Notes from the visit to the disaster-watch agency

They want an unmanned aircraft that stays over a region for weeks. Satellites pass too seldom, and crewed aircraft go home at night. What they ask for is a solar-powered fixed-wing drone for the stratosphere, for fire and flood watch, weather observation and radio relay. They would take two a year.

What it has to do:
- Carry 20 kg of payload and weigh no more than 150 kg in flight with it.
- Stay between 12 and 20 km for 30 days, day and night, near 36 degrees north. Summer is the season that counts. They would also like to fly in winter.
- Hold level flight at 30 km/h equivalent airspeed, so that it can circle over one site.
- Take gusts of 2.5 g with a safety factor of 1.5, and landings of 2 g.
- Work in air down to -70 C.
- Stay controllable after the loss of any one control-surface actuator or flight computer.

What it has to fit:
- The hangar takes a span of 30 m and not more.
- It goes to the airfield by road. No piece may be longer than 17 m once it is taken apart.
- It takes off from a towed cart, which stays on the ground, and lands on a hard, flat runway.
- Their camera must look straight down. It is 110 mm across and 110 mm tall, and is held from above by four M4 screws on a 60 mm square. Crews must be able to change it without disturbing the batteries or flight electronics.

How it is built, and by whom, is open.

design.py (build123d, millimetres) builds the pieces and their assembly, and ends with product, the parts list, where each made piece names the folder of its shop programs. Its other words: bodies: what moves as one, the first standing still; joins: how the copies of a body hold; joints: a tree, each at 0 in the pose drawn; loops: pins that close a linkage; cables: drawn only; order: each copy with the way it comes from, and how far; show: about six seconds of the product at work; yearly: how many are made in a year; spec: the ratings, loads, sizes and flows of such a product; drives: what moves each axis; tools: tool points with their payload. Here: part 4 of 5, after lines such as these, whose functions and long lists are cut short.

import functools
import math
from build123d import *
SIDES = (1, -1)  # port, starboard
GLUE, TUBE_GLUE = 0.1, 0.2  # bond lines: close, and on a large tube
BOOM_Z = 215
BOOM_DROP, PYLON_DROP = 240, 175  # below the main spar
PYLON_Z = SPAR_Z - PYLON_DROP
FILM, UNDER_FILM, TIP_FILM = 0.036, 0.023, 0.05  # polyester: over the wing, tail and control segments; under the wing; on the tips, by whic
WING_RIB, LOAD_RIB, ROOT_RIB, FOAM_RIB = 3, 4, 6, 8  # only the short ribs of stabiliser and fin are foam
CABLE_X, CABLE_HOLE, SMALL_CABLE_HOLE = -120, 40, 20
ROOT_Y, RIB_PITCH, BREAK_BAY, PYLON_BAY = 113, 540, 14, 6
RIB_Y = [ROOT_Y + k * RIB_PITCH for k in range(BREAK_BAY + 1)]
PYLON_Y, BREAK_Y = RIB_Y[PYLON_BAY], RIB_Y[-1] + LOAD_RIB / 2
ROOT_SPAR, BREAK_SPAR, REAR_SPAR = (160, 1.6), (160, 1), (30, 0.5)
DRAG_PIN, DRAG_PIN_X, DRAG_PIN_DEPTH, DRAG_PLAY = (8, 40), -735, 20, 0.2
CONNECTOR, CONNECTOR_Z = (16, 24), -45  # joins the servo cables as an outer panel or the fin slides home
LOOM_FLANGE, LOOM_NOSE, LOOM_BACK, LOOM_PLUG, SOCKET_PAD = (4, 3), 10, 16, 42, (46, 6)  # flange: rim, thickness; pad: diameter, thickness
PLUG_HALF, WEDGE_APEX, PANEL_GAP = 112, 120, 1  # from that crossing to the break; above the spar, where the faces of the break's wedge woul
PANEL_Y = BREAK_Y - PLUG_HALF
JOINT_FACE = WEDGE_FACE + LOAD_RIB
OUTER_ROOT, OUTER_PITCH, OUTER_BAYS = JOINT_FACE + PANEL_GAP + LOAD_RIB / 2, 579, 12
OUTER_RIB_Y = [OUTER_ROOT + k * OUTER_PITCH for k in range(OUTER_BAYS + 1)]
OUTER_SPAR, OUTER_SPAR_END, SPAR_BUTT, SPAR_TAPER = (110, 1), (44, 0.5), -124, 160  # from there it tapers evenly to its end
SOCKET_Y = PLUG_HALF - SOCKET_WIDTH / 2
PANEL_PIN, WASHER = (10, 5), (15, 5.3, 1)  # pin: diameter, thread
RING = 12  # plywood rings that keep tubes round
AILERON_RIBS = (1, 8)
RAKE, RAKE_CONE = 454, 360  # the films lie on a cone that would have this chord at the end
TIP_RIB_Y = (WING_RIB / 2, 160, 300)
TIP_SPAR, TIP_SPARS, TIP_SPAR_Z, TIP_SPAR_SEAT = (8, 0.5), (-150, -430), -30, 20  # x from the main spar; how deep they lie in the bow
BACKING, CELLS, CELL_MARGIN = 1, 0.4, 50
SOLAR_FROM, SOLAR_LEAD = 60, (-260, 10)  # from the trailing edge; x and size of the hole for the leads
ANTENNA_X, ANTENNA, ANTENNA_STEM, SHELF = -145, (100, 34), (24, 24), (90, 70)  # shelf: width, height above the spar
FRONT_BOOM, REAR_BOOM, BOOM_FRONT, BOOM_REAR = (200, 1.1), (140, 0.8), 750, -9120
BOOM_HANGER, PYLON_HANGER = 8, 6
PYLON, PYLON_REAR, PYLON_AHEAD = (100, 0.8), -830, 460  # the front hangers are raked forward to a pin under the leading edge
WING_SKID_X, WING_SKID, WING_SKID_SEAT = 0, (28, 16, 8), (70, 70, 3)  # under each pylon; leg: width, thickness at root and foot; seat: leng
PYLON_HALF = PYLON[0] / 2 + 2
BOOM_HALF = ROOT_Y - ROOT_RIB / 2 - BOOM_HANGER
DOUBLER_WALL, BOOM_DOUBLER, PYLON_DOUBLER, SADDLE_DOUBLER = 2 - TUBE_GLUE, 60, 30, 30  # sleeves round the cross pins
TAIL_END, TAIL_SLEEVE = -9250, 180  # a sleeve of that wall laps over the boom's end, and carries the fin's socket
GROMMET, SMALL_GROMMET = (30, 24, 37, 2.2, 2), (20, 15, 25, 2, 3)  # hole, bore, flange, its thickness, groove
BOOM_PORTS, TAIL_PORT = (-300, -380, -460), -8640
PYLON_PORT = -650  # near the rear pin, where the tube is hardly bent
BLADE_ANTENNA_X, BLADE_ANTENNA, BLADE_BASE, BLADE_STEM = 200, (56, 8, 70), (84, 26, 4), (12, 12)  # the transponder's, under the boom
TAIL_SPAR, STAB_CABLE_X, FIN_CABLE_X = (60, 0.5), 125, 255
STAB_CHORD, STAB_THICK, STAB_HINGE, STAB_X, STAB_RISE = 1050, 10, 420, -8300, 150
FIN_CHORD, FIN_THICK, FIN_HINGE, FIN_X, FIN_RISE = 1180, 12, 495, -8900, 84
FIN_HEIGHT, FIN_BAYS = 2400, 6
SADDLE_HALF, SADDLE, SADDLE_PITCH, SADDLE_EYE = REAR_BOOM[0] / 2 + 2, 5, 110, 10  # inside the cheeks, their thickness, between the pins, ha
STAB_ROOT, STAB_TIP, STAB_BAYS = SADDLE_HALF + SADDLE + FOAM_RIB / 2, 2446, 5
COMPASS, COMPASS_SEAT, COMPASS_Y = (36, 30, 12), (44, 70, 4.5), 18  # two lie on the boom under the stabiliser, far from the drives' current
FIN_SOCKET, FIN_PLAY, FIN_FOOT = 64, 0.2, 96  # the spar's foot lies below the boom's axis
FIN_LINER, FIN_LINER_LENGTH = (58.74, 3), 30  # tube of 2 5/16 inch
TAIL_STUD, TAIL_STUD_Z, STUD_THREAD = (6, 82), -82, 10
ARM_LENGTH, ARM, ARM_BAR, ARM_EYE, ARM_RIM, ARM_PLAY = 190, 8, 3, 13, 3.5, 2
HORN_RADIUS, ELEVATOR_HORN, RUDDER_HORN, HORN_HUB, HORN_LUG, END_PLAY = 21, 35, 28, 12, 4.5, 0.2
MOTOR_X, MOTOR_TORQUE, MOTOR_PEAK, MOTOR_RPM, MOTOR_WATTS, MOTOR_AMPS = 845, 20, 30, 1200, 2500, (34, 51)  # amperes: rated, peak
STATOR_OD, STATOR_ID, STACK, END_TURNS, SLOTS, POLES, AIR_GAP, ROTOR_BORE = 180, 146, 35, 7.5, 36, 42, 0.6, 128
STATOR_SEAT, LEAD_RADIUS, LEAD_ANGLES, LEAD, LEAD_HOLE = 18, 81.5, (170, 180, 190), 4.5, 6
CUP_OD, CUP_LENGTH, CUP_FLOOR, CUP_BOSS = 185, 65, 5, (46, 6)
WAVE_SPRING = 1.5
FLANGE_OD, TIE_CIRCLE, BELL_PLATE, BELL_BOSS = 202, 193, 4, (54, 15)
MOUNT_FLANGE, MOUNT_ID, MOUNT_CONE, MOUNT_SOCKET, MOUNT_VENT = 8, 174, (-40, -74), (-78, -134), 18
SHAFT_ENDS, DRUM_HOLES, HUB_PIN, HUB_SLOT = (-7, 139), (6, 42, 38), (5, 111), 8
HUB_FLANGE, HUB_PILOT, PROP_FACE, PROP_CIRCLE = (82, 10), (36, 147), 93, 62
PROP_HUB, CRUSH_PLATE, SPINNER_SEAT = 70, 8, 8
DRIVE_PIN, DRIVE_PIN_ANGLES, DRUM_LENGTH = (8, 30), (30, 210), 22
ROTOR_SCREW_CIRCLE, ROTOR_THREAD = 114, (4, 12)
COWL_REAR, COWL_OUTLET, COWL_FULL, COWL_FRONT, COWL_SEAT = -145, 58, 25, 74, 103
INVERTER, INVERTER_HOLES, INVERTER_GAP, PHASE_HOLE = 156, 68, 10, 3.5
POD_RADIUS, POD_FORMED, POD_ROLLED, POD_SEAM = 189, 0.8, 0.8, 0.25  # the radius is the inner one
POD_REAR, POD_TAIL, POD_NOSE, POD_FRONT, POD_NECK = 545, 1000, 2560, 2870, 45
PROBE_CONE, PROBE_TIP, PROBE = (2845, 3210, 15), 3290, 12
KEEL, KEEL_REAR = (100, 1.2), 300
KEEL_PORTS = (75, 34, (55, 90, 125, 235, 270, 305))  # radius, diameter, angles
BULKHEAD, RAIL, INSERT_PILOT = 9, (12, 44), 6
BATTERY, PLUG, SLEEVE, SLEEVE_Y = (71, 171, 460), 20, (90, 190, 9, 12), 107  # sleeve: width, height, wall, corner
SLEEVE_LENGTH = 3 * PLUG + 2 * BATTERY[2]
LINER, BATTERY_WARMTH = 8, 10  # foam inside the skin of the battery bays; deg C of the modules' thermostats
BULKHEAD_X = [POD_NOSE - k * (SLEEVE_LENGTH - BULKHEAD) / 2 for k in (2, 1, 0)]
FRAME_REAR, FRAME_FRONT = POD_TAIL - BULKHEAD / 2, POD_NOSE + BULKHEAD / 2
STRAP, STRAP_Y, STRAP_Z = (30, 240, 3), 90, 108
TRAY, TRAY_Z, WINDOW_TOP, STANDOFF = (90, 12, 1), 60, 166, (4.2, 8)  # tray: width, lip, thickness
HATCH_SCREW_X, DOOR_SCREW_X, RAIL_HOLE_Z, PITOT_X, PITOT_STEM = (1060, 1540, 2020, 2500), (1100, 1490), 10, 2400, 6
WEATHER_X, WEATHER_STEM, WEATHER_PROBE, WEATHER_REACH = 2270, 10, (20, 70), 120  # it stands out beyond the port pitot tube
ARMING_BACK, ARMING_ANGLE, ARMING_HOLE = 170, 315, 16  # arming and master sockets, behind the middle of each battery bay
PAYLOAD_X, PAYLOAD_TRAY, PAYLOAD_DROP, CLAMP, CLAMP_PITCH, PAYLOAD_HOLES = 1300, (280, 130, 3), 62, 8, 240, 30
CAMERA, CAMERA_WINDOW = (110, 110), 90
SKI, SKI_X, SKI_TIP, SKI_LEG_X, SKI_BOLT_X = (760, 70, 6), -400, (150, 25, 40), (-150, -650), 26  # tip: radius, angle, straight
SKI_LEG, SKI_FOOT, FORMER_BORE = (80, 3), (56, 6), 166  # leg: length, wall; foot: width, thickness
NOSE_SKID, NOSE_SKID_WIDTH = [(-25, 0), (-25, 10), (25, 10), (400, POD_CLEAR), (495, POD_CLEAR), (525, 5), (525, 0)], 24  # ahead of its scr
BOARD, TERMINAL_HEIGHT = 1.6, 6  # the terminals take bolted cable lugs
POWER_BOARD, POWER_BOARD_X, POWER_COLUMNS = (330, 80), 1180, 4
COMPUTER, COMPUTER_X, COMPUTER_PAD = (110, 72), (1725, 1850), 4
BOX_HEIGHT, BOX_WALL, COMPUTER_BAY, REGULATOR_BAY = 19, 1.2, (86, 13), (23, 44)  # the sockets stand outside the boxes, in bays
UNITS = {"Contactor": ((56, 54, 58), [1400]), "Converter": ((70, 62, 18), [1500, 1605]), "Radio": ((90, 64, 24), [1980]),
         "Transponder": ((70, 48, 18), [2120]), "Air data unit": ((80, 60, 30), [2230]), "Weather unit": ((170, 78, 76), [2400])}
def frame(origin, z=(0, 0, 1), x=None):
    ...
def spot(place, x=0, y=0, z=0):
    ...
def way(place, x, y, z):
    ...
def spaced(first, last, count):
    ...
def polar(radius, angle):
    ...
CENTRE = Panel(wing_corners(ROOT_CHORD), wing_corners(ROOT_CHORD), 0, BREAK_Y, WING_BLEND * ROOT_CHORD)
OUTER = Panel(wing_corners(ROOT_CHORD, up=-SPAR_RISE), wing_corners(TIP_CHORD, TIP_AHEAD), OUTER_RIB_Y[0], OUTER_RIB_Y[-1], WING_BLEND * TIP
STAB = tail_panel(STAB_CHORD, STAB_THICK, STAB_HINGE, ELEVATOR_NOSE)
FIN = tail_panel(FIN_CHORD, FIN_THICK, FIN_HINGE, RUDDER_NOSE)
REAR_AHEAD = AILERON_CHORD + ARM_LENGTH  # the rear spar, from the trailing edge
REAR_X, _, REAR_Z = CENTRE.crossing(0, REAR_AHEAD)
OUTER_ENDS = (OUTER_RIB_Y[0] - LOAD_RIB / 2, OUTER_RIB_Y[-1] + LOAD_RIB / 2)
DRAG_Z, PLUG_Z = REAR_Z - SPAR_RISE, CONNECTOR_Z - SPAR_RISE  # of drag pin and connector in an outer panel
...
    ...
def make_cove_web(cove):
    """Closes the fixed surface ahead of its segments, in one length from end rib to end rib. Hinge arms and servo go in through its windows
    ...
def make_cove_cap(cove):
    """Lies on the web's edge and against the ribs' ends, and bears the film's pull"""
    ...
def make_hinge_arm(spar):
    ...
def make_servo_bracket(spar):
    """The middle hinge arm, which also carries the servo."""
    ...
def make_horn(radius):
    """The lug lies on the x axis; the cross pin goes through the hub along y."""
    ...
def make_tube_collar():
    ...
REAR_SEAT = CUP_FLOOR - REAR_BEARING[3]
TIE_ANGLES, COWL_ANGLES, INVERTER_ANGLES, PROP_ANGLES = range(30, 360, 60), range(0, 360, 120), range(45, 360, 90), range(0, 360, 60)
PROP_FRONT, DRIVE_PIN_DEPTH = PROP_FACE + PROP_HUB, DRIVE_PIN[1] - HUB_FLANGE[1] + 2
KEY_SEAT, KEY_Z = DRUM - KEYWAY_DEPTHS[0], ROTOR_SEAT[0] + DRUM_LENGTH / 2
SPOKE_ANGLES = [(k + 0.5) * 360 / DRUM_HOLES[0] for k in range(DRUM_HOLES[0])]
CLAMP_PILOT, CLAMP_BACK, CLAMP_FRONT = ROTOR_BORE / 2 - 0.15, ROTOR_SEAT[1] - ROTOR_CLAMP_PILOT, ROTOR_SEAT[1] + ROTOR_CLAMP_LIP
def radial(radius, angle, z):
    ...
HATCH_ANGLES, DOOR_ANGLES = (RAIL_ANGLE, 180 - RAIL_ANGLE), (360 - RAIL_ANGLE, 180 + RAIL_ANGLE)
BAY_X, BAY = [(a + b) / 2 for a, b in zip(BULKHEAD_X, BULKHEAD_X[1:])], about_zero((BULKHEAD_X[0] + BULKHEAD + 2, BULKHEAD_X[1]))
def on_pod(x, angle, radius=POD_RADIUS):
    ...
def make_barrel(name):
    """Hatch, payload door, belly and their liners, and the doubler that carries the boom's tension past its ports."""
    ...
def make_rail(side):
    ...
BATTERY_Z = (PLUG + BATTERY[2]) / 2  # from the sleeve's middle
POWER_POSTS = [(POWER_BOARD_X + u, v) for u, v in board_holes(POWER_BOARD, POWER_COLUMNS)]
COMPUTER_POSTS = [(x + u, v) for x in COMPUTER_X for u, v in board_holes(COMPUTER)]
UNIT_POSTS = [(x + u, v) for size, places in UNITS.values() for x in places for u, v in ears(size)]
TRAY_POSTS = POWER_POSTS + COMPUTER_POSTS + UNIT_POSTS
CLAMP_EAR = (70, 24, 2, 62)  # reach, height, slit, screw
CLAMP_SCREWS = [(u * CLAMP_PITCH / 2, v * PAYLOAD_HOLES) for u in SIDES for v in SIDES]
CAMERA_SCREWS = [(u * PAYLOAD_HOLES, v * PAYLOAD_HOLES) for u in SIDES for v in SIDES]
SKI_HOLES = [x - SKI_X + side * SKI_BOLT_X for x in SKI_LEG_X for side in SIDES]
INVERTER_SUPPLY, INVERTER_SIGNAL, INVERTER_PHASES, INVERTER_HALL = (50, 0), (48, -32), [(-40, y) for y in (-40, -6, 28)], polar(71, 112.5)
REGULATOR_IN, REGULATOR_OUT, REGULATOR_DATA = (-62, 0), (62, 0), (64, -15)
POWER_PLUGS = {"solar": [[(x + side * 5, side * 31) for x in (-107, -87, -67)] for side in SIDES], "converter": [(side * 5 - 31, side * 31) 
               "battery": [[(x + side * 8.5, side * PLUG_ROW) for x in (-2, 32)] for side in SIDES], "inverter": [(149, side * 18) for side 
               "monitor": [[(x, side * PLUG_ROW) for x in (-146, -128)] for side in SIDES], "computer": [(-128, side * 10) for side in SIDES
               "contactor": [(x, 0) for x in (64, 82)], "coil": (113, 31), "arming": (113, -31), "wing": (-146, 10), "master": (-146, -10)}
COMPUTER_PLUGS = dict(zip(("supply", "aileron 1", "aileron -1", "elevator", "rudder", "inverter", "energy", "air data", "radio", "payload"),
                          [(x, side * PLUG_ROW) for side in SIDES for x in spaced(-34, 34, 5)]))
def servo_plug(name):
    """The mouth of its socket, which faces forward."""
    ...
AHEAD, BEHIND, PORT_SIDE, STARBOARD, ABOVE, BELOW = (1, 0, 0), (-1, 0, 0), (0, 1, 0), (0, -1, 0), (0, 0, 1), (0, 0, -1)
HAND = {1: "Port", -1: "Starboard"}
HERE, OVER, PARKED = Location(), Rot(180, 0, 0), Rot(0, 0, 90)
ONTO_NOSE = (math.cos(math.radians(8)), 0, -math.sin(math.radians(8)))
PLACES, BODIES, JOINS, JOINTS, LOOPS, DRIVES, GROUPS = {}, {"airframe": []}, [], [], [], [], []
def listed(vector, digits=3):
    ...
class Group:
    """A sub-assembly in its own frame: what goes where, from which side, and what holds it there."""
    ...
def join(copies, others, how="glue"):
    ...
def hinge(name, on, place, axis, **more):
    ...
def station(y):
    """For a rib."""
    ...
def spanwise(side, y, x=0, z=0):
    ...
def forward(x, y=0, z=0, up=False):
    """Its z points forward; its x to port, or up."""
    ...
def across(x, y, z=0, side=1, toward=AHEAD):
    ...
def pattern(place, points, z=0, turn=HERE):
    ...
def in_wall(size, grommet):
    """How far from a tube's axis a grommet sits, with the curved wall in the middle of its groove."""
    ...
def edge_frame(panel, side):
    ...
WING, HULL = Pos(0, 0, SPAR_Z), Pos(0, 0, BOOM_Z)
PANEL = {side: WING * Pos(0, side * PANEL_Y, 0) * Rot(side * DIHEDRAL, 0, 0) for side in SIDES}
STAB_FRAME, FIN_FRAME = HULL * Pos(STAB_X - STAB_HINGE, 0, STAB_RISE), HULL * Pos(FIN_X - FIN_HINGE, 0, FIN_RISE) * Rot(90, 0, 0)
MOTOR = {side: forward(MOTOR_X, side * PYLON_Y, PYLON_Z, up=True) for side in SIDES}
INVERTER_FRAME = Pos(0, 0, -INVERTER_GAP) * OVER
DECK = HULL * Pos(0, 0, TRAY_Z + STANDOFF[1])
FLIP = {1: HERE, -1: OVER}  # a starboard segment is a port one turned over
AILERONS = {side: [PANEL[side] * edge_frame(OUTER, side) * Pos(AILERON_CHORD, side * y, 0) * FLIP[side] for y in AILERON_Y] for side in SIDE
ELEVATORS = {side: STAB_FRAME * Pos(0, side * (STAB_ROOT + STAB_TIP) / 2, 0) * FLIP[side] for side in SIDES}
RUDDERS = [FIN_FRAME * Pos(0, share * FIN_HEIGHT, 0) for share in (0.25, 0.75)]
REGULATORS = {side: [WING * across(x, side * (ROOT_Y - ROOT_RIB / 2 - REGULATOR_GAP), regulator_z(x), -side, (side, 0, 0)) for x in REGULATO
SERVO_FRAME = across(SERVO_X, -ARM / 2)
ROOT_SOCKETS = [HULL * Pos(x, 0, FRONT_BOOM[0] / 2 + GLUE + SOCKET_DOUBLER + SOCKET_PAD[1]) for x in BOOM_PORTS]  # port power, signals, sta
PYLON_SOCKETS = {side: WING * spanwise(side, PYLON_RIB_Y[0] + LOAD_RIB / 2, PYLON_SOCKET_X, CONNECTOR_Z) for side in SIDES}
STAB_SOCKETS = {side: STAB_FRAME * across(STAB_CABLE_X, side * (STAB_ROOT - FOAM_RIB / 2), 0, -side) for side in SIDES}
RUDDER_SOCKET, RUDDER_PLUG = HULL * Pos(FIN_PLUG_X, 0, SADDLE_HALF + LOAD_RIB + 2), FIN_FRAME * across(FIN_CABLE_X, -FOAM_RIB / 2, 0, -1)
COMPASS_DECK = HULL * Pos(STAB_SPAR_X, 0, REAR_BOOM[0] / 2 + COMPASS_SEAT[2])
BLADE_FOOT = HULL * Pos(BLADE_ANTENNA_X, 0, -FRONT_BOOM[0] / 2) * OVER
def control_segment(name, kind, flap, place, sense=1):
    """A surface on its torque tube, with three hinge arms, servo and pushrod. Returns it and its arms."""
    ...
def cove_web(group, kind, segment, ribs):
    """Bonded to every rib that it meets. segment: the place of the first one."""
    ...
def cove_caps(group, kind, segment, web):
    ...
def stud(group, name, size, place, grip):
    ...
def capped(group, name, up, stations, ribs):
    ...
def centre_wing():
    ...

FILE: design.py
def outer_panel(side):
    hand, out, inward, edge = HAND[side], (0, side, 0), (0, -side, 0), edge_frame(OUTER, side)
    spar = Group(f"{hand.lower()} outer spar", PANEL[side])
    main = spar.put("Outer spar", spanwise(side, 0))
    spar.put("Spar ring", [spanwise(side, end * SOCKET_Y - RING / 2) for end in SIDES], inward, 2 * PLUG_HALF + 40, glue=main)
    spar.put("Spar nose", spanwise(side, SPAR_BUTT), inward, 20, glue=main)

    panel = Group(f"{hand.lower()} outer panel", PANEL[side])
    ribs = [panel.put(f"Outer rib {k + 1}", station(side * y), glue=main)[0] for k, y in enumerate(OUTER_RIB_Y)]
    lands = {up: [ribs[0], ribs[-1], *[capped(panel, f"Outer {word} cap {k + 1}", up, [side * OUTER_RIB_Y[k]], [ribs[k]])[0] for k in range(1, OUTER_BAYS)]]
             for up, word in CAP_SIDES.items()}
    panel.put("Panel plug", across(CABLE_X, side * OUTER_ENDS[0], PLUG_Z, -side), out, 30, glue=ribs[:1])
    panel.put("Drag bush", spanwise(side, OUTER_ENDS[0], DRAG_PIN_X, DRAG_Z), out, 20, glue=ribs[:1])
    web, arms = cove_web(panel, "Aileron", AILERONS[side][0], ribs[AILERON_RIBS[0]:AILERON_RIBS[1] + 1]), []
    for name, place in zip(("inner", "outer"), AILERONS[side]):
        segment, own = control_segment(f"{hand.lower()} {name} aileron", "Aileron", AILERON, place, side)
        panel.add(segment, way(edge, *BEHIND), 500)
        arms += own
    panel.add(spar, inward, OUTER_ENDS[1] + 20)
    panel.put("Aileron spar", edge * spanwise(side, AILERON_SPAR[0], REAR_AHEAD), way(edge, *inward), AILERON_SPAR[1] + 100, glue=arms + ribs[:AILERON_RIBS[1] + 1])
    upper, lower = cove_caps(panel, "Aileron", AILERONS[side][0], web)[::side]

    root = Pos(0, side * OUTER_ENDS[1], 0)
    tip = Group(f"{hand.lower()} tip", PANEL[side] * root)
    tip_ribs = [tip.put(f"Tip rib {k + 1}", station(side * y))[0] for k, y in enumerate(TIP_RIB_Y)]
    tubes = [tip.put(f"{name} tip spar", spanwise(side, -LOAD_RIB, x, TIP_SPAR_Z), inward, RAKE, glue=ribs[-1:] + [copy for copy, y in zip(tip_ribs, TIP_RIB_Y) if y < end - 2 * TIP_SPAR_SEAT])[0]
             for name, x, end in zip(("Front", "Rear"), TIP_SPARS, TIP_SPAR_ENDS)]
    bow = tip.put(f"{hand} tip bow", HERE, out, RAKE, glue=tubes + ribs[-1:])
    panel.add(tip, out, 30)
    join(tip_ribs[:1], ribs[-1:])

    held = ribs[:AILERON_RIBS[0] + 1], ribs[AILERON_RIBS[1]:] + tip_ribs
    edges = [panel.put(f"{name} trailing edge", edge * Pos(0, side * sum(span) / 2, 0), way(edge, *BEHIND), 60, glue=own)[0]
             for name, span, own in zip(("Break", "Outer"), OUTER_EDGES, held)]
    edges += panel.put(f"{hand} leading edge", HERE, ONTO_NOSE, 550, glue=ribs)
    panel.put(f"{hand} top film", HERE, ABOVE, 250, glue=lands[1] + edges + [upper])
    film = panel.put(f"{hand} bottom film", HERE, BELOW, 250, glue=lands[-1] + edges + [lower])
    for up, word in CAP_SIDES.items():
        panel.put(f"{hand} tip {word} film", root, (0, 0, up), 150, glue=tip_ribs + bow + edges[1:2])
    underside = Rot(0, math.degrees(AILERON.half), 0) * OVER * Pos(0, 0, UNDER_FILM)
    panel.put("Aileron patch", [edge * Pos(x, side * y, z) * underside for place in AILERON_ACCESS for x, y, z in [place.position]], BELOW, 50, glue=film)
    return panel


def stabiliser():
    group, ys = Group("stabiliser", STAB_FRAME), spaced(STAB_ROOT, STAB_TIP, STAB_BAYS + 1)
    saddle = group.put("Saddle", [Pos(ARM_LENGTH, 0, 0) * station(side * (SADDLE_HALF + SADDLE / 2)) for side in SIDES])
    ribs, webs, arms = {}, {}, []
    for side in SIDES:
        ribs[side] = group.put("Stabiliser rib", [station(side * y) for y in ys[:-1]], AHEAD, 450) + group.put("Stabiliser tip rib", station(side * ys[-1]))
        webs[side] = cove_web(group, "Elevator", ELEVATORS[side], ribs[side])
        segment, own = control_segment(f"{HAND[side].lower()} elevator", "Elevator", ELEVATOR, ELEVATORS[side], side)
        group.add(segment, BEHIND, 1000)
        arms += own
    spar = group.put("Stabiliser spar", spanwise(1, -STAB_HALF, ARM_LENGTH), PORT_SIDE, 2 * STAB_HALF + 20, glue=saddle + arms + ribs[1] + ribs[-1])
    edges = []
    for side in SIDES:
        group.put("Tail spar plug", spanwise(side, STAB_HALF, ARM_LENGTH), (0, side, 0), 20, glue=spar)
        group.fit("Elevator socket", STAB_SOCKETS[side], 30, glue=ribs[side][:1])
        upper, lower = cove_caps(group, "Elevator", ELEVATORS[side], webs[side])[::side]
        nose = group.put("Stabiliser leading edge", Pos(0, side * STAB_HALF / 2, 0), AHEAD, 220, glue=ribs[side])
        edges += nose + [upper]
        middle = Pos(0, side * (STAB_ROOT + STAB_TIP) / 2, 0)
        film = group.put("Stabiliser bottom film", middle, BELOW, 150, glue=ribs[side] + nose + [lower])
        group.put("Stabiliser patch", middle, BELOW, 50, glue=film)
    group.put("Stabiliser top film", HERE, ABOVE, 150, glue=ribs[1] + ribs[-1] + edges)
    return group


def fin():
    group, ys, middle = Group("fin", FIN_FRAME), spaced(0, FIN_HEIGHT, FIN_BAYS + 1), Pos(0, FIN_HEIGHT / 2, 0)
    ribs, arms = group.put("Fin root rib", station((LOAD_RIB - FOAM_RIB) / 2)), []
    ribs += group.put("Fin rib", [station(y) for y in ys[1:-1]]) + group.put("Fin tip rib", station(ys[-1]))
    group.fit("Panel plug", RUDDER_PLUG, 30, -1, glue=ribs[:1])
    web = cove_web(group, "Rudder", RUDDERS[0], ribs)
    for name, place in zip(("lower", "upper"), RUDDERS):
        segment, own = control_segment(f"{name} rudder", "Rudder", RUDDER, place)
        group.add(segment, BEHIND, 1000)
        arms += own
    foot = spanwise(1, -FIN_RISE - FIN_FOOT, ARM_LENGTH)
    spar = group.put("Fin spar", foot, STARBOARD, FIN_HEIGHT + 40, glue=arms + ribs)
    group.put("Fin liner", foot, STARBOARD, FIN_LINER_LENGTH + 20, glue=spar)
    group.put("Tail spar plug", spanwise(1, FIN_HEIGHT + FOAM_RIB / 2, ARM_LENGTH), PORT_SIDE, 20, glue=spar)
    caps = cove_caps(group, "Rudder", RUDDERS[0], web)
    nose = group.put("Fin leading edge", middle, AHEAD, 250, glue=ribs)
    for side, cap in zip(SIDES, caps):
        film = group.put("Fin film", middle * FLIP[side], (0, 0, side), 150, glue=ribs + nose + [cap])
        group.put("Fin patch", [FIN_FRAME.inverse() * place * FLIP[side] for place in RUDDERS], (0, 0, side), 50, glue=film)
    return group


def propeller_drive(side):
    """In the motor's frame: ABOVE is forward. The propeller is balanced on its hub."""
    hand = HAND[side].lower()
    name = f"{hand} propeller"
    rotor = Group(f"{hand} rotor", MOTOR[side] * PARKED)
    shaft = rotor.put("Motor shaft", HERE, body=name)
    rotor.put("Rotor key", frame((0, KEY_SEAT, KEY_Z), PORT_SIDE, ABOVE), PORT_SIDE, 20, name)
    magnets = rotor.put("Rotor", HERE, ABOVE, 130, name, press=shaft)
    rotor.put("Rotor clamp ring", HERE, ABOVE, 100, name)
    rotor.put("Screw M4x30", pattern(HERE, [polar(ROTOR_SCREW_CIRCLE / 2, angle) for angle in SPOKE_ANGLES], CLAMP_FRONT), ABOVE, 120, name)
    rotor.put("Parking magnet", Pos(0, 0, SHAFT_ENDS[0]), BELOW, 10, name, glue=shaft)
    rotor.put("Rear bearing inner ring", Pos(0, 0, REAR_SEAT), BELOW, 20, name, glue=shaft)
    rotor.put("Rear bearing outer ring", Pos(0, 0, REAR_SEAT))

    front = Group(f"{hand} motor bell", MOTOR[side])
    bell = front.put("Motor bell", HERE)
    front.put("Front bearing outer ring", Pos(0, 0, CUP_LENGTH), BELOW, 20, glue=bell)
    front.put("Front bearing inner ring", Pos(0, 0, CUP_LENGTH), body=name)

    pylon = Group(f"{hand} pylon", MOTOR[side])
    mount = pylon.put("Motor mount", HERE)
    strut_tube = pylon.put("Pylon", Pos(0, 0, PYLON_REAR - MOTOR_X), BELOW, 70, glue=mount)
    pylon.put("Pylon plug", Pos(0, 0, PYLON_REAR - MOTOR_X + FOAM_RIB), BELOW, 20, glue=strut_tube)
    for x in PYLON_PINS:
        doubler = pylon.put("Pylon doubler", Pos(0, 0, x - MOTOR_X - PYLON_DOUBLER / 2), BELOW, x - PYLON_REAR + PYLON_DOUBLER, glue=strut_tube)
        pylon.put("Pylon pin", Pos(0, 0, x - MOTOR_X) * Rot(90, 0, 0), PORT_SIDE, 2 * PYLON_HALF + 20, glue=doubler)
    pylon.put("Small grommet", radial(in_wall(PYLON, SMALL_GROMMET), 0, PYLON_PORT - MOTOR_X), AHEAD, 20, snap=strut_tube)

    drive, posts = Group(f"{hand} drive", MOTOR[side]), [polar(INVERTER_HOLES, angle) for angle in INVERTER_ANGLES]
    cup = drive.put("Motor cup", HERE)
    stator = drive.put("Stator", HERE, ABOVE, 80, glue=cup)
    drive.put("Stator windings", HERE)
    drive.put("Stator leads", HERE)
    drive.put("Wave spring", Pos(0, 0, REAR_SEAT - WAVE_SPRING), ABOVE, 80)
    drive.add(rotor, ABOVE, 80)
    drive.add(front, ABOVE, 80)
    drive.put("Spacer 10", pattern(INVERTER_FRAME, posts, -INVERTER_GAP), BELOW, 20)
    drive.put("Inverter board", INVERTER_FRAME, BELOW, 20)
    drive.put("Screw M3x16", pattern(INVERTER_FRAME, posts, BOARD), BELOW, 30)
    drive.add(pylon, BELOW, 60)
    drive.put("Screw M4x80", pattern(HERE, [polar(TIE_CIRCLE / 2, angle) for angle in TIE_ANGLES], CUP_LENGTH + BELL_PLATE), ABOVE, 140)
    hub = drive.put("Propeller hub", PARKED, ABOVE, 70, name)
    drive.put("Screw M8x20", Pos(0, 0, HUB_PILOT[1]), ABOVE, 30, name)
    drive.put("Hub pin", PARKED * radial(0.5 - HUB_PILOT[0] / 2, 90, HUB_PIN[1]), way(PARKED, *PORT_SIDE), 120, name, press=shaft)
    drive.put("Drive pin", pattern(PARKED, [polar(PROP_CIRCLE / 2, angle) for angle in DRIVE_PIN_ANGLES], PROP_FACE - HUB_FLANGE[1]), ABOVE, 40, name, press=hub)
    drive.put("Cowl", HERE, BELOW, MOTOR_X - PYLON_REAR + 100)
    for angle in COWL_ANGLES:
        drive.put("Button screw M3x14", radial(COWL_SEAT, angle, -MOUNT_FLANGE / 2), (*polar(1, angle), 0), 30)
    drive.put("Wing skid", MOTOR[side].inverse() * Pos(WING_SKID_X, side * PYLON_Y, PYLON_Z), BEHIND, 60, glue=strut_tube)
    drive.put("Propeller", PARKED * Pos(0, 0, PROP_FACE + PROP_HUB / 2), ABOVE, 80, name)
    drive.put("Crush plate", PARKED * Pos(0, 0, PROP_FRONT), ABOVE, 20, name)
    drive.put("Screw M6x90", pattern(PARKED, [polar(PROP_CIRCLE / 2, angle) for angle in PROP_ANGLES], PROP_FRONT + CRUSH_PLATE), ABOVE, 100, name)
    drive.put("Spinner", PARKED, ABOVE, 110, name)
    drive.put("Screw M5x16", Pos(0, 0, PROP_FRONT + CRUSH_PLATE + SPINNER_SEAT), ABOVE, 80, name)
    hinge(name, "airframe", MOTOR[side] * Pos(0, 0, CUP_LENGTH), ABOVE)  # it turns only on the launch cart and in the air, and is parked level to land
    DRIVES.append({"joint": name, "by": stator + magnets, "rated": MOTOR_TORQUE, "peak": MOTOR_PEAK, "speed": MOTOR_RPM * 6})
    return drive

def avionics():
    group = Group("avionics tray", DECK)
    tray = group.put("Avionics tray", Pos(0, 0, -STANDOFF[1]))
    group.put("Standoff", pattern(HERE, TRAY_POSTS, -STANDOFF[1]), BELOW, 20, press=tray)
    group.put("Computer pad", [Pos(x, 0, TRAY[2] - STANDOFF[1]) for x in COMPUTER_X], ABOVE, 20, glue=tray)
    group.put("Power board", Pos(POWER_BOARD_X, 0, 0), ABOVE, 20)
    group.put("Computer board", [Pos(x, 0, 0) for x in COMPUTER_X])
    for name, (_, places) in UNITS.items():
        group.put(name, [Pos(x, 0, 0) for x in places])
    group.put("Computer box", [Pos(x, 0, BOARD) for x in COMPUTER_X], ABOVE, 100)
    group.put("Button screw M3x8", pattern(HERE, POWER_POSTS, BOARD) + pattern(HERE, UNIT_POSTS, 2), ABOVE, 100)
    group.put("Screw M3x25", pattern(HERE, COMPUTER_POSTS, BOARD + BOX_HEIGHT), ABOVE, 100)
    return group, tray


def payload():
    """With the payload door off, the tray's four screws are reached from below, and the camera comes out on it."""
    group = Group("payload", HULL * Pos(PAYLOAD_X, 0, -PAYLOAD_DROP))
    group.put("Payload tray", Pos(0, 0, -PAYLOAD_TRAY[2]))
    group.put("Camera", Pos(0, 0, -PAYLOAD_TRAY[2]), BELOW, 20)
    group.put("Screw M4x10", pattern(HERE, CAMERA_SCREWS), ABOVE, 20)
    clamps = group.put("Payload clamp", [forward(side * CLAMP_PITCH / 2, 0, PAYLOAD_DROP) for side in SIDES], ABOVE, 20)
    group.put("Screw M4x10", pattern(HERE, CLAMP_SCREWS, -PAYLOAD_TRAY[2], OVER), BELOW, 120)
    return group, clamps


def lined(name, out):
    """Hatch or belly, with its liners in the two battery bays."""
    group = Group(name.lower(), HULL)
    skin = group.put(name, HERE)
    group.put(f"{name} liner", [Pos(x, 0, 0) for x in BAY_X], -Vector(out), POD_RADIUS + 20, glue=skin)
    return group, skin


def fuselage():
    hull, length = Group("fuselage", HULL), FRAME_FRONT - FRAME_REAR + 20
    boom = hull.put("Tail boom", forward(0, up=True))
    pins = (0, REAR_X)
    doublers = hull.put("Boom doubler", [forward(x - BOOM_DOUBLER / 2, up=True) for x in pins], AHEAD, BOOM_FRONT - REAR_X + BOOM_DOUBLER, glue=boom)
    for name, x in zip(("Ski leg", "Rear ski leg"), SKI_LEG_X):
        hull.put(name, Pos(x, 0, 0), glue=boom)
    for x in sorted(x + side * (SKI_LEG[0] - RING) / 2 for x in SKI_LEG_X for side in SIDES):
        hull.put("Boom former", forward(x - RING / 2), AHEAD, BOOM_FRONT - x + 20, glue=boom)
    crown = hull.put("Socket doubler", HERE, ABOVE, 40, glue=boom)
    for kind, place in zip(ROOT_LOOMS, ROOT_SOCKETS):  # the looms are drawn into the boom and through the keel rings before the pod is pushed home
        hull.fit(f"{kind} socket", place, 30, glue=hull.fit("Socket pad", place, 20, glue=crown))
    hull.fit("Blade antenna", BLADE_FOOT, 30, glue=boom)
    for x, doubler in zip(pins, doublers):
        hull.put("Boom pin", across(x, 0), PORT_SIDE, 2 * BOOM_HALF + 20, glue=[doubler])
    bolts = [(SKI_X + x, 0) for x in SKI_HOLES]
    hull.put("Ski", Pos(SKI_X, 0, -BOOM_Z), BELOW, 60)
    hull.put("Sunk screw M5x20", pattern(HERE, bolts, -BOOM_Z, OVER), BELOW, 30)
    foot, sliding = SKI[2] + SKI_FOOT[1] - BOOM_Z, bolts[2:]  # the nuts on the rear leg's slots are backed off a quarter turn
    hull.put("Large washer", pattern(HERE, sliding, foot), ABOVE, 50)
    hull.put("Lock nut M5", pattern(HERE, bolts[:2], foot) + pattern(HERE, sliding, foot + WASHER[2]), ABOVE, 50)

    pod = Group("pod frame", HULL)
    keel = pod.put("Keel", forward(KEEL_REAR))
    pod.put("Keel ring", [forward(KEEL_REAR), forward(BOOM_FRONT - RING)], BEHIND, BOOM_FRONT - KEEL_REAR + 20, glue=keel + boom)
    bulkheads = pod.put("Rear bulkhead", forward(POD_TAIL), AHEAD, length, glue=keel)
    group, clamps = payload()
    pod.add(group, AHEAD, FRAME_FRONT - PAYLOAD_X + PAYLOAD_TRAY[0])
    pod.put("Screw M4x25", [Pos(PAYLOAD_X + side * CLAMP_PITCH / 2, CLAMP_EAR[3], CLAMP_EAR[1] / 2) for side in SIDES], ABOVE, 200)
    join(clamps, keel, "clamp")
    bulkheads += pod.put("Bulkhead", [forward(x) for x in BULKHEAD_X], AHEAD, length, glue=keel)
    for side in SIDES:  # both modules are drawn out backward, past the payload, and leave by the hatch; their pull tapes aren't drawn
        sleeve = Group(f"{HAND[side].lower()} battery", HULL * forward(BULKHEAD_X[1], side * SLEEVE_Y))
        foam = sleeve.put("Battery sleeve", HERE)
        sleeve.put("Sleeve plug", Pos(0, 0, SLEEVE_LENGTH / 2 - PLUG), ABOVE, 30, glue=foam)
        for middle in (BATTERY_Z, -BATTERY_Z):
            sleeve.put("Battery module", Pos(0, 0, middle), BELOW, SLEEVE_LENGTH)
            sleeve.put("Sleeve plug", Pos(0, 0, middle - BATTERY[2] / 2 - PLUG), BELOW, SLEEVE_LENGTH)
        pod.add(sleeve, AHEAD, length)
        join(foam, bulkheads[1:])
    for end in SIDES:
        face, out = forward(BULKHEAD_X[1] + end * SLEEVE_LENGTH / 2) * FLIP[end], (end, 0, 0)
        holes = [(u * STRAP_Y, v * STRAP_Z) for u in SIDES for v in SIDES]
        pod.put("Wood insert", pattern(face, holes), out, 20)
        pod.put("Battery strap", pattern(face, [(side * STRAP_Y, 0) for side in SIDES]), out, 30)
        pod.put("Screw M4x12", pattern(face, holes, STRAP[2]), out, 30)
    rails = []
    for side in SIDES:
        rails += pod.put(f"{HAND[side]} rail", HERE, (0, side, 0), 30, glue=bulkheads)
    for angle, xs in SKIN_SCREWS:
        pod.put("Wood insert", [on_pod(x, angle) for x in xs], (0, *polar(1, angle)), 20)
    group, tray = avionics()
    pod.add(group, AHEAD, length)
    join(tray, bulkheads[1:2])  # it slides in the other three: the cold shortens it, and not the keel
    hull.add(pod, AHEAD, BOOM_FRONT - KEEL_REAR + 20)

    group, belly = lined("Belly", BELOW)
    hull.add(group, BELOW, POD_RADIUS + 20)
    join(belly, bulkheads[1:] + rails)
    nose = []
    for side in SIDES:
        hull.put("Pod tail half", FLIP[side], (0, 0, side), POD_RADIUS + 20, glue=boom + bulkheads[:1])
        nose += hull.put("Pod nose half", FLIP[side], (0, 0, side), POD_RADIUS + 20, glue=bulkheads[-1:])
    cone = hull.put("Probe cone", HERE, AHEAD, 40, glue=nose)
    hull.put("Five-hole probe", forward(PROBE_TIP), AHEAD, 60, glue=cone)
    skin = POD_RADIUS + POD_ROLLED
    for rail, place in zip(rails, PITOTS):
        hull.put("Pitot tube", place, way(place, *ABOVE), 30, glue=[rail])
    hull.put("Weather probe", WEATHER_SEAT, way(WEATHER_SEAT, *ABOVE), 30, glue=rails[:1])
    hull.put("Arming socket", ARMING, way(ARMING[0], *ABOVE), 60, glue=belly)
    hull.put("Arming plug", [place * Pos(0, 0, 2) for place in ARMING])
    hull.put("Nose skid", across(BULKHEAD_X[1], 0, -skin), BELOW, 20, glue=belly)
    hull.put("Wood screw 3x30", on_pod(BULKHEAD_X[1], 270, skin + NOSE_SKID[1][1]), BELOW, 40)
    hull.add(lined("Hatch", ABOVE)[0], ABOVE, POD_RADIUS + 20)
    hull.put("Payload door", HERE, BELOW, POD_RADIUS + 20)
    for angle, xs in SKIN_SCREWS:
        hull.put("Button screw M4x10", [on_pod(x, angle, skin) for x in xs], (0, *polar(1, angle)), 20)

    for x in SADDLE_PINS:
        doubler = hull.put("Saddle doubler", forward(x - SADDLE_DOUBLER / 2, up=True), BEHIND, x - BOOM_REAR + SADDLE_DOUBLER, glue=boom)
        hull.put("Saddle pin", across(x, 0), PORT_SIDE, 2 * SADDLE_HALF + 20, glue=doubler)
    seat = hull.fit("Compass seat", COMPASS_DECK, 20, glue=boom)
    for side in SIDES:
        hull.fit("Compass", COMPASS_DECK * Pos(0, side * COMPASS_Y, 0), 20, glue=seat)
    hull.put("Grommet", Pos(TAIL_PORT, 0, in_wall(REAR_BOOM, GROMMET)), ABOVE, 20)
    sleeve = hull.put("Tail sleeve", forward(TAIL_END, up=True), BEHIND, TAIL_SLEEVE, glue=boom)
    hull.put("Fin socket", Pos(FIN_SPAR_X, 0, -FIN_FOOT), ABOVE, FIN_FOOT + FIN_SEAT + 20, glue=sleeve)
    hull.fit("Panel socket", RUDDER_SOCKET, 40, glue=sleeve)
    hull.put("Tail cap", Pos(TAIL_END, 0, 0), BEHIND, 40, glue=sleeve)
    hull.add(stabiliser(), ABOVE, 200)
    for side in SIDES:
        hull.fit("Elevator plug", STAB_SOCKETS[side], LOOM_NOSE + 2)
        hull.put("Screw M6x16", [across(x, side * (SADDLE_HALF + SADDLE), side=side) for x in SADDLE_PINS], (0, side, 0), 30)
    hull.add(fin(), ABOVE, 300)
    hull.put("Tail skid", Pos(FIN_SPAR_X, 0, 0), BELOW, 120)
    stud(hull, "Tail stud", TAIL_STUD, across(FIN_SPAR_X, 0, TAIL_STUD_Z), FIN_SOCKET / 2)
    return hull


def aircraft():
    whole = Group("aircraft", WING)
    whole.add(fuselage())
    whole.add(centre_wing(), ABOVE, 500)
    for kind, place in zip(ROOT_LOOMS, ROOT_SOCKETS):
        whole.fit(f"{kind} plug", place, LOOM_NOSE + 2)
    for side in SIDES:
        whole.put("Screw M8x25", [across(x, side * (BOOM_HALF + BOOM_HANGER), -BOOM_DROP, side) for x in (0, REAR_X)], (0, side, 0), 40)
        whole.fit("Power plug", PYLON_SOCKETS[side], LOOM_NOSE + 2)
        whole.add(propeller_drive(side), BELOW, 1300)
        for face in SIDES:
            whole.put("Screw M6x16", [across(x, side * PYLON_Y + face * (PYLON_HALF + PYLON_HANGER), -PYLON_DROP, face) for x in PYLON_PINS], (0, face, 0), 30)
        whole.add(outer_panel(side), way(PANEL[side], 0, side, 0), 2 * PLUG_HALF + 80)
        pin = WING * Pos(0, side * PANEL_Y, 0)
        whole.fit("Panel pin", pin, BREAK_SPAR[0] + 40)
        for end in SIDES:
            washer = pin * FLIP[end] * Pos(0, 0, BREAK_SPAR[0] / 2 + GLUE)
            whole.fit("Large washer", washer, 30)
            whole.fit("Screw M5x12", washer * Pos(0, 0, WASHER[2]), 40)
    return whole


ROOT_LOOMS = ("Power", "Signal", "Power")
SKIN_SCREWS = [(angle, xs) for angles, xs in ((HATCH_ANGLES, HATCH_SCREW_X), (DOOR_ANGLES, DOOR_SCREW_X)) for angle in angles]
PITOTS = [on_pod(PITOT_X, angle, POD_RADIUS + POD_ROLLED) for angle in DOOR_ANGLES]
WEATHER_SEAT = on_pod(WEATHER_X, DOOR_ANGLES[0], POD_RADIUS + POD_ROLLED)
ARMING = [on_pod(x - ARMING_BACK, ARMING_ANGLE, POD_RADIUS + POD_ROLLED) for x in BAY_X]  # the second is the master socket
AIRCRAFT = aircraft()


def copies(name, piece):
    return [place * piece for place in PLACES[name]]


# ---------------------------------------------------------------- harness

def cable(diameter, *corners, finish="black rubber"):
    """Straight runs, rounded at each corner."""
    runs = [b - a for a, b in zip(corners, corners[1:])]
    through = [(corners[0], runs[0])]
    for k, (corner, a, b) in enumerate(zip(corners[1:], runs, runs[1:])):
        room = min(a.length * (0.9 if k == 0 else 0.48), b.length * (0.9 if k == len(runs) - 2 else 0.48))
        reach = min(5 * diameter * max(math.tan(math.radians(a.get_angle(b)) / 2), 1), room)
        through += [(corner - a.normalized() * reach, a), (corner + b.normalized() * reach, b)]
    through.append((corners[-1], runs[-1]))
    return {"d": diameter, "finish": finish, "through": [["airframe", listed(point, 1), listed(run.normalized())] for point, run in through]}


def drop(place, point, top, lane):
    """From the loom under the hatch down to a socket on the tray."""
    return [spot(place, *point, lane - TRAY_Z - STANDOFF[1]), spot(place, *point, top)]


def to_power(plug, lane, top=BOARD):
    return drop(DECK * Pos(POWER_BOARD_X, 0, 0), plug, top, lane)


def to_computer(k, plug, lane):
    return drop(DECK * Pos(COMPUTER_X[k], 0, 0), COMPUTER_PLUGS[plug], BOARD, lane)


def to_unit(name, point, lane, k=0):
    size, places = UNITS[name]
    return drop(DECK * Pos(places[k], 0, 0), point, size[2], lane)


def through_keel_rings(port, u, v, lane):
    """From inside the boom to the first bulkhead's window."""
    y, z = polar(KEEL_PORTS[0], KEEL_PORTS[2][port])
    return [spot(HULL, KEEL_REAR - 150, y + u, z + v), spot(HULL, BOOM_FRONT + 50, y + u, z + v), spot(HULL, POD_TAIL - 80, y / 2 + u, lane)]


def to_root(port, u, v, height):
    """From between the root ribs down to a plug on the boom."""
    return [spot(WING, BOOM_PORTS[port] + v, u, height), spot(ROOT_SOCKETS[port], v, u, LOOM_PLUG)]


def from_root(port, u, v, lane):
    """From that plug's socket into the pod."""
    return [spot(ROOT_SOCKETS[port], v, u, -LOOM_BACK), spot(HULL, BOOM_PORTS[port] + v, u, 40 + v), *through_keel_rings(port, u, v, lane)]


def along_wing(side, y, u, v):
    return spot(WING, CABLE_X + u, side * y, v)


def along_panel(side, y, u, v):
    return spot(PANEL[side], CABLE_X + u, side * y, v)


def into_servo(flap, segment, ahead):
    """Its socket, and a point so far ahead of it."""
    x, y, z = servo_plug(flap.servo)
    return [spot(segment * SERVO_FRAME, x + run, y, z) for run in (0, ahead)]


def harness():
    cables, red = [], "red rubber"
    for n, side in enumerate(SIDES):
        port, motor = 1 - side, MOTOR[side]
        for k, (y, board) in enumerate(zip(MODULE_Y, REGULATORS[side])):
            u, v = polar(13, 150 + 35 * k)
            top, socket = CENTRE.heights(0, SOLAR_LEAD[0])[1] + FILM + BACKING, spot(board, *REGULATOR_IN, BOARD)
            cables.append(cable(4, spot(WING, SOLAR_LEAD[0], side * y, top), spot(WING, SOLAR_LEAD[0], side * y, v), along_wing(side, y - 130, u, v),
                                along_wing(side, 50 - 6 * k, u, v), spot(board, *REGULATOR_IN, 50 + 6 * k), socket))
            u, v = polar(7.5, 90 + 80 * k)
            cables.append(cable(5, spot(board, *REGULATOR_OUT, BOARD), spot(board, *REGULATOR_OUT, 50 + 7 * k), *to_root(port, u, v, -45), finish=red))
            cables.append(cable(5, *from_root(port, u, v, 112 + 7 * k), *to_power(POWER_PLUGS["solar"][n][k], 112 + 7 * k), finish=red))
            cables.append(cable(2.5, spot(board, *REGULATOR_DATA, BOARD), spot(board, *REGULATOR_DATA, 45), *to_root(1, side * (9 - 2.5 * k), -4 - 2 * k, -35)))
        for diameter, plug, (u, v), lane, root, height, onward, finish in (
                (9, INVERTER_SUPPLY, (0, -11), -2, (port, 6, -3), 136, to_power(POWER_PLUGS["inverter"][n], 136), red),
                (3, INVERTER_SIGNAL, (11, -7), 4.5, (1, 3 * side, 8), 160, to_computer(n, "inverter", 160), "black rubber")):
            into_plug = [spot(PYLON_SOCKETS[side], 0, 1.5 * lane, LOOM_PLUG + run) for run in (36, 0)]
            cables.append(cable(diameter, spot(motor * INVERTER_FRAME, *plug, BOARD), spot(motor * INVERTER_FRAME, *plug, 42), spot(motor, -18, lane, MOUNT_SOCKET[0] - 10),
                                spot(motor, -18, lane, PYLON_PORT - MOTOR_X), spot(WING, PYLON_PORT, side * PYLON_Y - lane, CONNECTOR_Z), *into_plug, finish=finish))
            cables.append(cable(diameter, *[spot(PYLON_SOCKETS[side], 0, 1.5 * lane, -LOOM_BACK - run) for run in (0, 80)], along_wing(side, RIB_Y[PYLON_BAY - 1] + 100, u, v),
                                along_wing(side, 25, u, v), *to_root(*root, v), finish=finish))
            cables.append(cable(diameter, *from_root(*root, height), *onward, finish=finish))
        for angle, pad in zip(LEAD_ANGLES, reversed(INVERTER_PHASES)):
            lead = polar(LEAD_RADIUS, angle)
            cables.append(cable(LEAD, spot(motor, *lead, STATOR_SEAT - END_TURNS - 15), spot(motor, *lead, -INVERTER_GAP - 26),
                                spot(motor * INVERTER_FRAME, *pad, 26), spot(motor * INVERTER_FRAME, *pad, BOARD), finish=red))
        hall = spot(motor * INVERTER_FRAME, *INVERTER_HALL)
        cables.append(cable(2, hall + way(motor, 0, 0, INVERTER_GAP + STATOR_SEAT - END_TURNS - 1.2), hall))

        # Each computer works one aileron of each wing, one elevator and one rudder
        for k, segment in enumerate(AILERONS[side]):
            socket, ahead = into_servo(AILERON, segment, 160)
            u, y = 3 - 5 * k, abs((PANEL[side].inverse() * Pos(ahead)).position.Y)
            backs = [(OUTER_ENDS[0] + CONNECTOR[1], 1), (JOINT_FACE - CONNECTOR[1], -1)]
            plug, wing_socket = [[along_panel(side, back + out * run, u, PLUG_Z) for run in (0, 80)] for back, out in backs]
            cables.append(cable(3.5, socket, ahead, along_panel(side, y - 30, u, 0), along_panel(side, OUTER_RIB_Y[1] - 100, u, 0), *plug[::-1]))
            root = (1, side * (7 - 4 * k), 2 - 5 * k)
            cables.append(cable(3.5, *wing_socket, along_wing(side, RIB_Y[-2] + 100, u, 11), along_wing(side, 35, u, 11), *to_root(*root, 11)))
            cables.append(cable(3.5, *from_root(*root, 150 + 4 * k), *to_computer(k, f"aileron {side}", 150 + 4 * k)))
        cables.append(cable(3.5, *into_servo(ELEVATOR, ELEVATORS[side], 35), spot(ELEVATORS[side], STAB_CABLE_X, -110, -22), spot(ELEVATORS[side], STAB_CABLE_X, -160, 0), spot(STAB_SOCKETS[side], 0, 0, -LOOM_BACK)))
        leaving, arriving = [[spot(COMPASS_DECK, -COMPASS[0] / 2 - run, side * (COMPASS_Y + v), COMPASS[2] * 0.6) for run in (0, 22)] for v in (7, -7)]
        cables.append(cable(3.5, *[spot(STAB_SOCKETS[side], 0, 0, LOOM_PLUG + run) for run in (0, 22)], spot(STAB_FRAME, STAB_CABLE_X, side * (COMPASS_Y + 7), leaving[0].Z - BOOM_Z - STAB_RISE), leaving[0]))
        cables.append(cable(3.5, *arriving, spot(HULL, TAIL_PORT, side * 4, STAB_RISE - 55),
                            spot(HULL, TAIL_PORT, side * 4, 35), spot(HULL, BOOM_PORTS[2] - 200, side * 14, 35),
                            *through_keel_rings(1, side * 11, -4, 146), *to_computer(n, "elevator", 146)))
        cables.append(cable(3.5, *into_servo(RUDDER, RUDDERS[n], 40), spot(RUDDERS[n], ARM_LENGTH - 20, -70, -45), spot(RUDDERS[n], FIN_CABLE_X, -80, -45),
                            spot(RUDDERS[n], FIN_CABLE_X, -160, 3 * side), spot(FIN_FRAME, FIN_CABLE_X, CONNECTOR[1] - FOAM_RIB / 2, 3 * side)))
        cables.append(cable(3.5, spot(RUDDER_SOCKET, 0, -3 * side, -CONNECTOR[1]), spot(HULL, FIN_PLUG_X, -3 * side, 25), spot(HULL, BOOM_PORTS[2] - 200, -3 * side, 25),
                            *through_keel_rings(1, -3 * side, -11, 142), *to_computer(n, "rudder", 142)))

        for k, end in enumerate((-1, 1)):
            pack = HULL * Pos(BULKHEAD_X[1] + end * BATTERY_Z, side * SLEEVE_Y, 0)
            for diameter, x, lane, inward, plug, finish in ((7, 1.5, 128 + 9 * k, 36, "battery", red), (3, -4.5, 122 + 4 * k, 42, "monitor", "black rubber")):
                cables.append(cable(diameter, spot(pack, x, 0, BATTERY[1] / 2 - 10), spot(pack, x, 0, lane), spot(pack, -60, side * (inward - SLEEVE_Y), lane),
                                    spot(pack, -260, side * (36 - SLEEVE_Y), lane + 4), *to_power(POWER_PLUGS[plug][n][1 - k], lane + 4), finish=finish))
        cables.append(cable(8, *to_power(POWER_PLUGS["contactor"][n], 164 - 9 * n, BOARD + TERMINAL_HEIGHT)[::-1], *to_unit("Contactor", (side * 10, -7), 164 - 9 * n), finish=red))
        cables.append(cable(3, *to_computer(n, "energy", 140)[::-1], *to_power(POWER_PLUGS["computer"][n], 140)))
        socket, x, gap = HULL * ARMING[n], BAY_X[n] - ARMING_BACK, (KEEL[0] - SLEEVE[0]) / 4 + SLEEVE_Y / 2
        cables.append(cable(3, spot(socket, 0, 0, -22), spot(socket, 0, 0, -38), spot(HULL, x, gap, -SLEEVE[1] / 2 - 15), spot(HULL, x, gap, 130), spot(HULL, x - 35, 30, 155),
                            *to_power(POWER_PLUGS[("arming", "master")[n]], 155)))
        cables.append(cable(4, *to_power(POWER_PLUGS["converter"][n], 132)[::-1], *to_unit("Converter", (-16, side * 12), 132, n), finish=red))
        cables.append(cable(4, *to_unit("Converter", (16, side * 12), 120, n)[::-1], *to_computer(n, "supply", 120), finish=red))
        cables.append(cable(3, *to_computer(n, "air data", 128)[::-1], *to_unit("Air data unit", (-20, side * 10), 128)))
        cables.append(cable(3, *to_computer(n, "radio", 122)[::-1], *to_unit("Radio", (-24, side * 10), 122)))
        pitot = HULL * PITOTS[n]
        cables.append(cable(3, spot(pitot, 0, 0, -RAIL[0] - 2), spot(pitot, 0, 0, -RAIL[0] - 17),
                            *[spot(HULL, PITOT_X, *polar(POD_RADIUS - LINER - 3, 90 - side * angle)) for angle in (70, 59, 45)], spot(HULL, PITOT_X - 60, side * 90, 135),
                            *to_unit("Air data unit", (5, side * 12), 135), finish="clear"))
    for diameter, u, point, lane, finish in ((3, -2.5, (-45, 5), 161, "black rubber"), (4, 2, (-30, 15), 166, "clear")):
        cables.append(cable(diameter, *[spot(HULL * WEATHER_SEAT, u, 0, -RAIL[0] - run) for run in (2, 17)],
                            *[spot(HULL, WEATHER_X + u, *polar(POD_RADIUS - LINER - 3.5, angle)) for angle in (20, 31, 45, 58, 70)], *to_unit("Weather unit", point, lane), finish=finish))
    cables += [
        cable(3, *to_power(POWER_PLUGS["coil"], 148)[::-1], *to_unit("Contactor", (0, 10), 148)),
        cable(3, *from_root(1, 0, 3, 156), *to_power(POWER_PLUGS["wing"], 156)),
        cable(3, *to_unit("Radio", (24, 10), 116)[::-1], *to_unit("Transponder", (-15, 0), 116)),
        cable(4, spot(BLADE_FOOT, 0, 0, -BLADE_STEM[1]), spot(HULL, BLADE_ANTENNA_X, 0, 5 - KEEL_PORTS[0]), spot(HULL, BOOM_FRONT + 50, 0, -KEEL_PORTS[0]),
              spot(HULL, POD_TAIL - 150, -80, -30), spot(HULL, POD_TAIL - 100, -70, 100), spot(HULL, POD_TAIL - 50, -15, 160), *to_unit("Transponder", (15, 0), 160)),
        cable(4, spot(WING, ANTENNA_X, 0, SHELF[1] + LOAD_RIB - 16), spot(WING, ANTENNA_X, 0, 25), *to_root(1, 0, -8, 25)),
        cable(4, *from_root(1, 0, -8, 162), *to_unit("Radio", (24, -10), 162)),
        cable(4, spot(HULL, PROBE_CONE[1] - 40), spot(HULL, POD_FRONT - 80), spot(HULL, POD_NOSE + 80, 0, 156), *to_unit("Air data unit", (22, 0), 156), finish="clear"),
        cable(3, *to_computer(1, "payload", 160)[::-1], *to_unit("Weather unit", (-45, -15), 160)),
        cable(4, spot(HULL, PAYLOAD_X + CAMERA[0] / 2, 0, -100), spot(HULL, PAYLOAD_X + 150, 0, -100), spot(HULL, PAYLOAD_X + 180, -57, -70), spot(HULL, PAYLOAD_X + 180, -57, 138),
              spot(HULL, PAYLOAD_X + 240, -34, 138), *to_computer(0, "payload", 138)),
        cable(4, spot(HULL, PAYLOAD_X + CAMERA[0] / 2, 0, -112), spot(HULL, PAYLOAD_X + 165, 0, -112), spot(HULL, PAYLOAD_X + 195, -57, -70), spot(HULL, PAYLOAD_X + 195, -57, 144),
              spot(HULL, PAYLOAD_X + 255, -28, 144), *to_unit("Radio", (0, -10), 144))]
    return cables


if __name__ == "__main__":
    assembly = Compound(children=[
        *copies("Boom doubler", make_tube("Boom doubler")),  # Boom doubler
        *copies("Pylon doubler", make_tube("Pylon doubler")),  # Pylon doubler
        *copies("Saddle doubler", make_tube("Saddle doubler")),  # Saddle doubler
        *copies("Tail sleeve", make_tube("Tail sleeve")),  # Tail sleeve
        *copies("Fin liner", make_tube("Fin liner")),  # Fin liner
        *copies("Aileron torque tube", make_tube("Aileron torque tube")),  # Aileron torque tube
        *copies("Elevator torque tube", make_tube("Elevator torque tube")),  # Elevator torque tube
        *copies("Rudder torque tube", make_tube("Rudder torque tube")),  # Rudder torque tube
        *copies("Root top film", make_cover("Root top film")),  # Root top film
        *copies("Inner top film", make_cover("Inner top film")),  # Inner top film
        *copies("Inner bottom film", make_cover("Inner bottom film")),  # Inner bottom film
        *copies("Mid bottom film", make_cover("Mid bottom film")),  # Mid bottom film
        *copies("Centre leading edge", make_cover("Centre leading edge")),  # Centre leading edge
        *copies("Solar backing", make_cover("Solar backing")),  # Solar backing
        *copies("Stabiliser top film", make_cover("Stabiliser top film")),  # Stabiliser top film
        *copies("Stabiliser bottom film", make_cover("Stabiliser bottom film")),  # Stabiliser bottom film
        *copies("Stabiliser leading edge", make_cover("Stabiliser leading edge")),  # Stabiliser leading edge
        *copies("Fin film", make_cover("Fin film")),  # Fin film
        *copies("Fin leading edge", make_cover("Fin leading edge")),  # Fin leading edge
        *copies("Stabiliser patch", make_cover("Stabiliser patch")),  # Stabiliser patch
        *copies("Fin patch", make_cover("Fin patch")),  # Fin patch
        *copies("Port top film", make_cover("Outer top film", 1)),  # Port top film
        *copies("Port bottom film", make_cover("Outer bottom film", 1)),  # Port bottom film
        *copies("Port leading edge", make_cover("Outer leading edge", 1)),  # Port leading edge
        *copies("Port tip bow", make_tip_bow(1)),  # Port tip bow
        *copies("Port tip top film", make_cover("Tip top film", 1)),  # Port tip top film
        *copies("Port tip bottom film", make_cover("Tip bottom film", 1)),  # Port tip bottom film
        *copies("Port mid top film", make_cover("Mid top film", 1)),  # Port mid top film

        *copies("Port rail", make_rail(1)),  # Port rail
        *copies("Starboard top film", make_cover("Outer top film", -1)),  # Starboard top film
        *copies("Starboard bottom film", make_cover("Outer bottom film", -1)),  # Starboard bottom film
        *copies("Starboard leading edge", make_cover("Outer leading edge", -1)),  # Starboard leading edge
        *copies("Starboard tip bow", make_tip_bow(-1)),  # Starboard tip bow
        *copies("Starboard tip top film", make_cover("Tip top film", -1)),  # Starboard tip top film
        *copies("Starboard tip bottom film", make_cover("Tip bottom film", -1)),  # Starboard tip bottom film
        *copies("Starboard mid top film", make_cover("Mid top film", -1)),  # Starboard mid top film
        *copies("Starboard rail", make_rail(-1)),  # Starboard rail
        *copies("Aileron patch", make_aileron_patch()),  # Aileron patch
        *copies("Root rib", make_root_rib()),  # Root rib
        *copies("Centre rib", make_centre_rib()),  # Centre rib
        *copies("Load rib", make_load_rib()),  # Load rib
        *copies("Break wedge", make_break_wedge()),  # Break wedge
        *copies("Joint rib", make_joint_rib()),  # Joint rib
        *copies("Outer rib 1", make_outer_rib(0)),  # Outer rib 1
        *copies("Outer rib 2", make_outer_rib(1)),  # Outer rib 2
        *copies("Outer rib 3", make_outer_rib(2)),  # Outer rib 3
        *copies("Outer rib 4", make_outer_rib(3)),  # Outer rib 4
        *copies("Outer rib 5", make_outer_rib(4)),  # Outer rib 5
        *copies("Outer rib 6", make_outer_rib(5)),  # Outer rib 6
        *copies("Outer rib 7", make_outer_rib(6)),  # Outer rib 7
        *copies("Outer rib 8", make_outer_rib(7)),  # Outer rib 8
        *copies("Outer rib 9", make_outer_rib(8)),  # Outer rib 9
        *copies("Outer rib 10", make_outer_rib(9)),  # Outer rib 10
        *copies("Outer rib 11", make_outer_rib(10)),  # Outer rib 11
        *copies("Outer rib 12", make_outer_rib(11)),  # Outer rib 12
        *copies("Outer rib 13", make_outer_rib(12)),  # Outer rib 13
        *copies("Tip rib 1", make_tip_rib(0)),  # Tip rib 1
        *copies("Tip rib 2", make_tip_rib(1)),  # Tip rib 2
        *copies("Tip rib 3", make_tip_rib(2)),  # Tip rib 3
        *copies("Centre trailing edge", make_centre_trailing_edge()),  # Centre trailing edge
        *copies("Break trailing edge", make_outer_trailing_edge(0)),  # Break trailing edge
        *copies("Outer trailing edge", make_outer_trailing_edge(1)),  # Outer trailing edge
        *copies("Tail spar plug", make_end_plug(TAIL_SPAR)),  # Tail spar plug
        *copies("Pylon plug", make_end_plug(PYLON)),  # Pylon plug
        *copies("Spar socket", make_spar_socket()),  # Spar socket
        *copies("Spar nose", make_spar_nose()),  # Spar nose
        *copies("Drag boss", make_drag_boss()),  # Drag boss
        *copies("Drag bush", make_drag_bush()),  # Drag bush
        *copies("Wing skid", make_wing_skid()),  # Wing skid
        *copies("Socket pad", make_socket_pad()),  # Socket pad
        *copies("Socket doubler", make_barrel("Socket doubler")),  # Socket doubler
        *copies("Compass seat", make_compass_seat()),  # Compass seat
        *copies("Spar ring", make_spar_ring()),  # Spar ring
        *copies("Antenna shelf", make_antenna_shelf()),  # Antenna shelf
        *copies("Boom pin", make_boom_pin()),  # Boom pin
        *copies("Pylon pin", make_pylon_pin()),  # Pylon pin
        *copies("Saddle pin", make_saddle_pin()),  # Saddle pin
        *copies("Panel pin", make_panel_pin()),  # Panel pin
        *copies("Boom front hanger", make_hanger("Boom front hanger")),  # Boom front hanger
        *copies("Boom rear hanger", make_hanger("Boom rear hanger")),  # Boom rear hanger
        *copies("Pylon front hanger", make_hanger("Pylon front hanger")),  # Pylon front hanger
        *copies("Pylon rear hanger", make_hanger("Pylon rear hanger")),  # Pylon rear hanger
        *copies("Pylon web", make_pylon_web()),  # Pylon web
        *copies("Tail stud", make_stud(TAIL_STUD)),  # Tail stud
        *copies("Saddle", make_saddle()),  # Saddle
        *copies("Fin socket", make_fin_socket()),  # Fin socket
        *copies("Tail cap", make_tail_cap()),  # Tail cap
        *copies("Tail skid", make_tail_skid()),  # Tail skid
        *copies("Stabiliser rib", make_tail_rib(STAB)),  # Stabiliser rib
        *copies("Stabiliser tip rib", make_tail_rib(STAB, closed=True)),  # Stabiliser tip rib
        *copies("Fin rib", make_tail_rib(FIN)),  # Fin rib
        *copies("Fin root rib", make_fin_root_rib()),  # Fin root rib
        *copies("Fin tip rib", make_tail_rib(FIN, closed=True)),  # Fin tip rib
        *copies("Aileron rib", make_flap_rib(AILERON)),  # Aileron rib
        *copies("Aileron nose", make_flap_nose(AILERON)),  # Aileron nose
        *copies("Aileron trailing edge", make_flap_edge(AILERON)),  # Aileron trailing edge
        *copies("Aileron film", make_flap_film(AILERON)),  # Aileron film
        *copies("Aileron cove web", make_cove_web(COVES["Aileron"])),  # Aileron cove web
        *copies("Aileron cove cap", make_cove_cap(COVES["Aileron"])),  # Aileron cove cap
        *copies("Elevator end rib", make_flap_rib(ELEVATOR)),  # Elevator end rib
        *copies("Elevator rib", make_flap_rib(ELEVATOR, closed=False)),  # Elevator rib
        *copies("Elevator nose", make_flap_nose(ELEVATOR)),  # Elevator nose
        *copies("Elevator trailing edge", make_flap_edge(ELEVATOR)),  # Elevator trailing edge
        *copies("Elevator film", make_flap_film(ELEVATOR)),  # Elevator film
        *copies("Elevator cove web", make_cove_web(COVES["Elevator"])),  # Elevator cove web
        *copies("Elevator cove cap", make_cove_cap(COVES["Elevator"])),  # Elevator cove cap
        *copies("Rudder end rib", make_flap_rib(RUDDER)),  # Rudder end rib
        *copies("Rudder rib", make_flap_rib(RUDDER, closed=False)),  # Rudder rib
        *copies("Rudder nose", make_flap_nose(RUDDER)),  # Rudder nose
        *copies("Rudder trailing edge", make_flap_edge(RUDDER)),  # Rudder trailing edge
        *copies("Rudder film", make_flap_film(RUDDER)),  # Rudder film
        *copies("Rudder cove web", make_cove_web(COVES["Rudder"])),  # Rudder cove web
        *copies("Rudder cove cap", make_cove_cap(COVES["Rudder"])),  # Rudder cove cap
        *copies("Aileron hinge arm", make_hinge_arm(REAR_SPAR)),  # Aileron hinge arm
        *copies("Aileron servo bracket", make_servo_bracket(REAR_SPAR)),  # Aileron servo bracket
        *copies("Tail hinge arm", make_hinge_arm(TAIL_SPAR)),  # Tail hinge arm
        *copies("Tail servo bracket", make_servo_bracket(TAIL_SPAR)),  # Tail servo bracket
        *copies("Horn", make_horn(HORN_RADIUS)),  # Horn
        *copies("Elevator horn", make_horn(ELEVATOR_HORN)),  # Elevator horn
        *copies("Rudder horn", make_horn(RUDDER_HORN)),  # Rudder horn
        *copies("Rib hub", make_rib_hub()),  # Rib hub
        *copies("Tube collar", make_tube_collar()),  # Tube collar
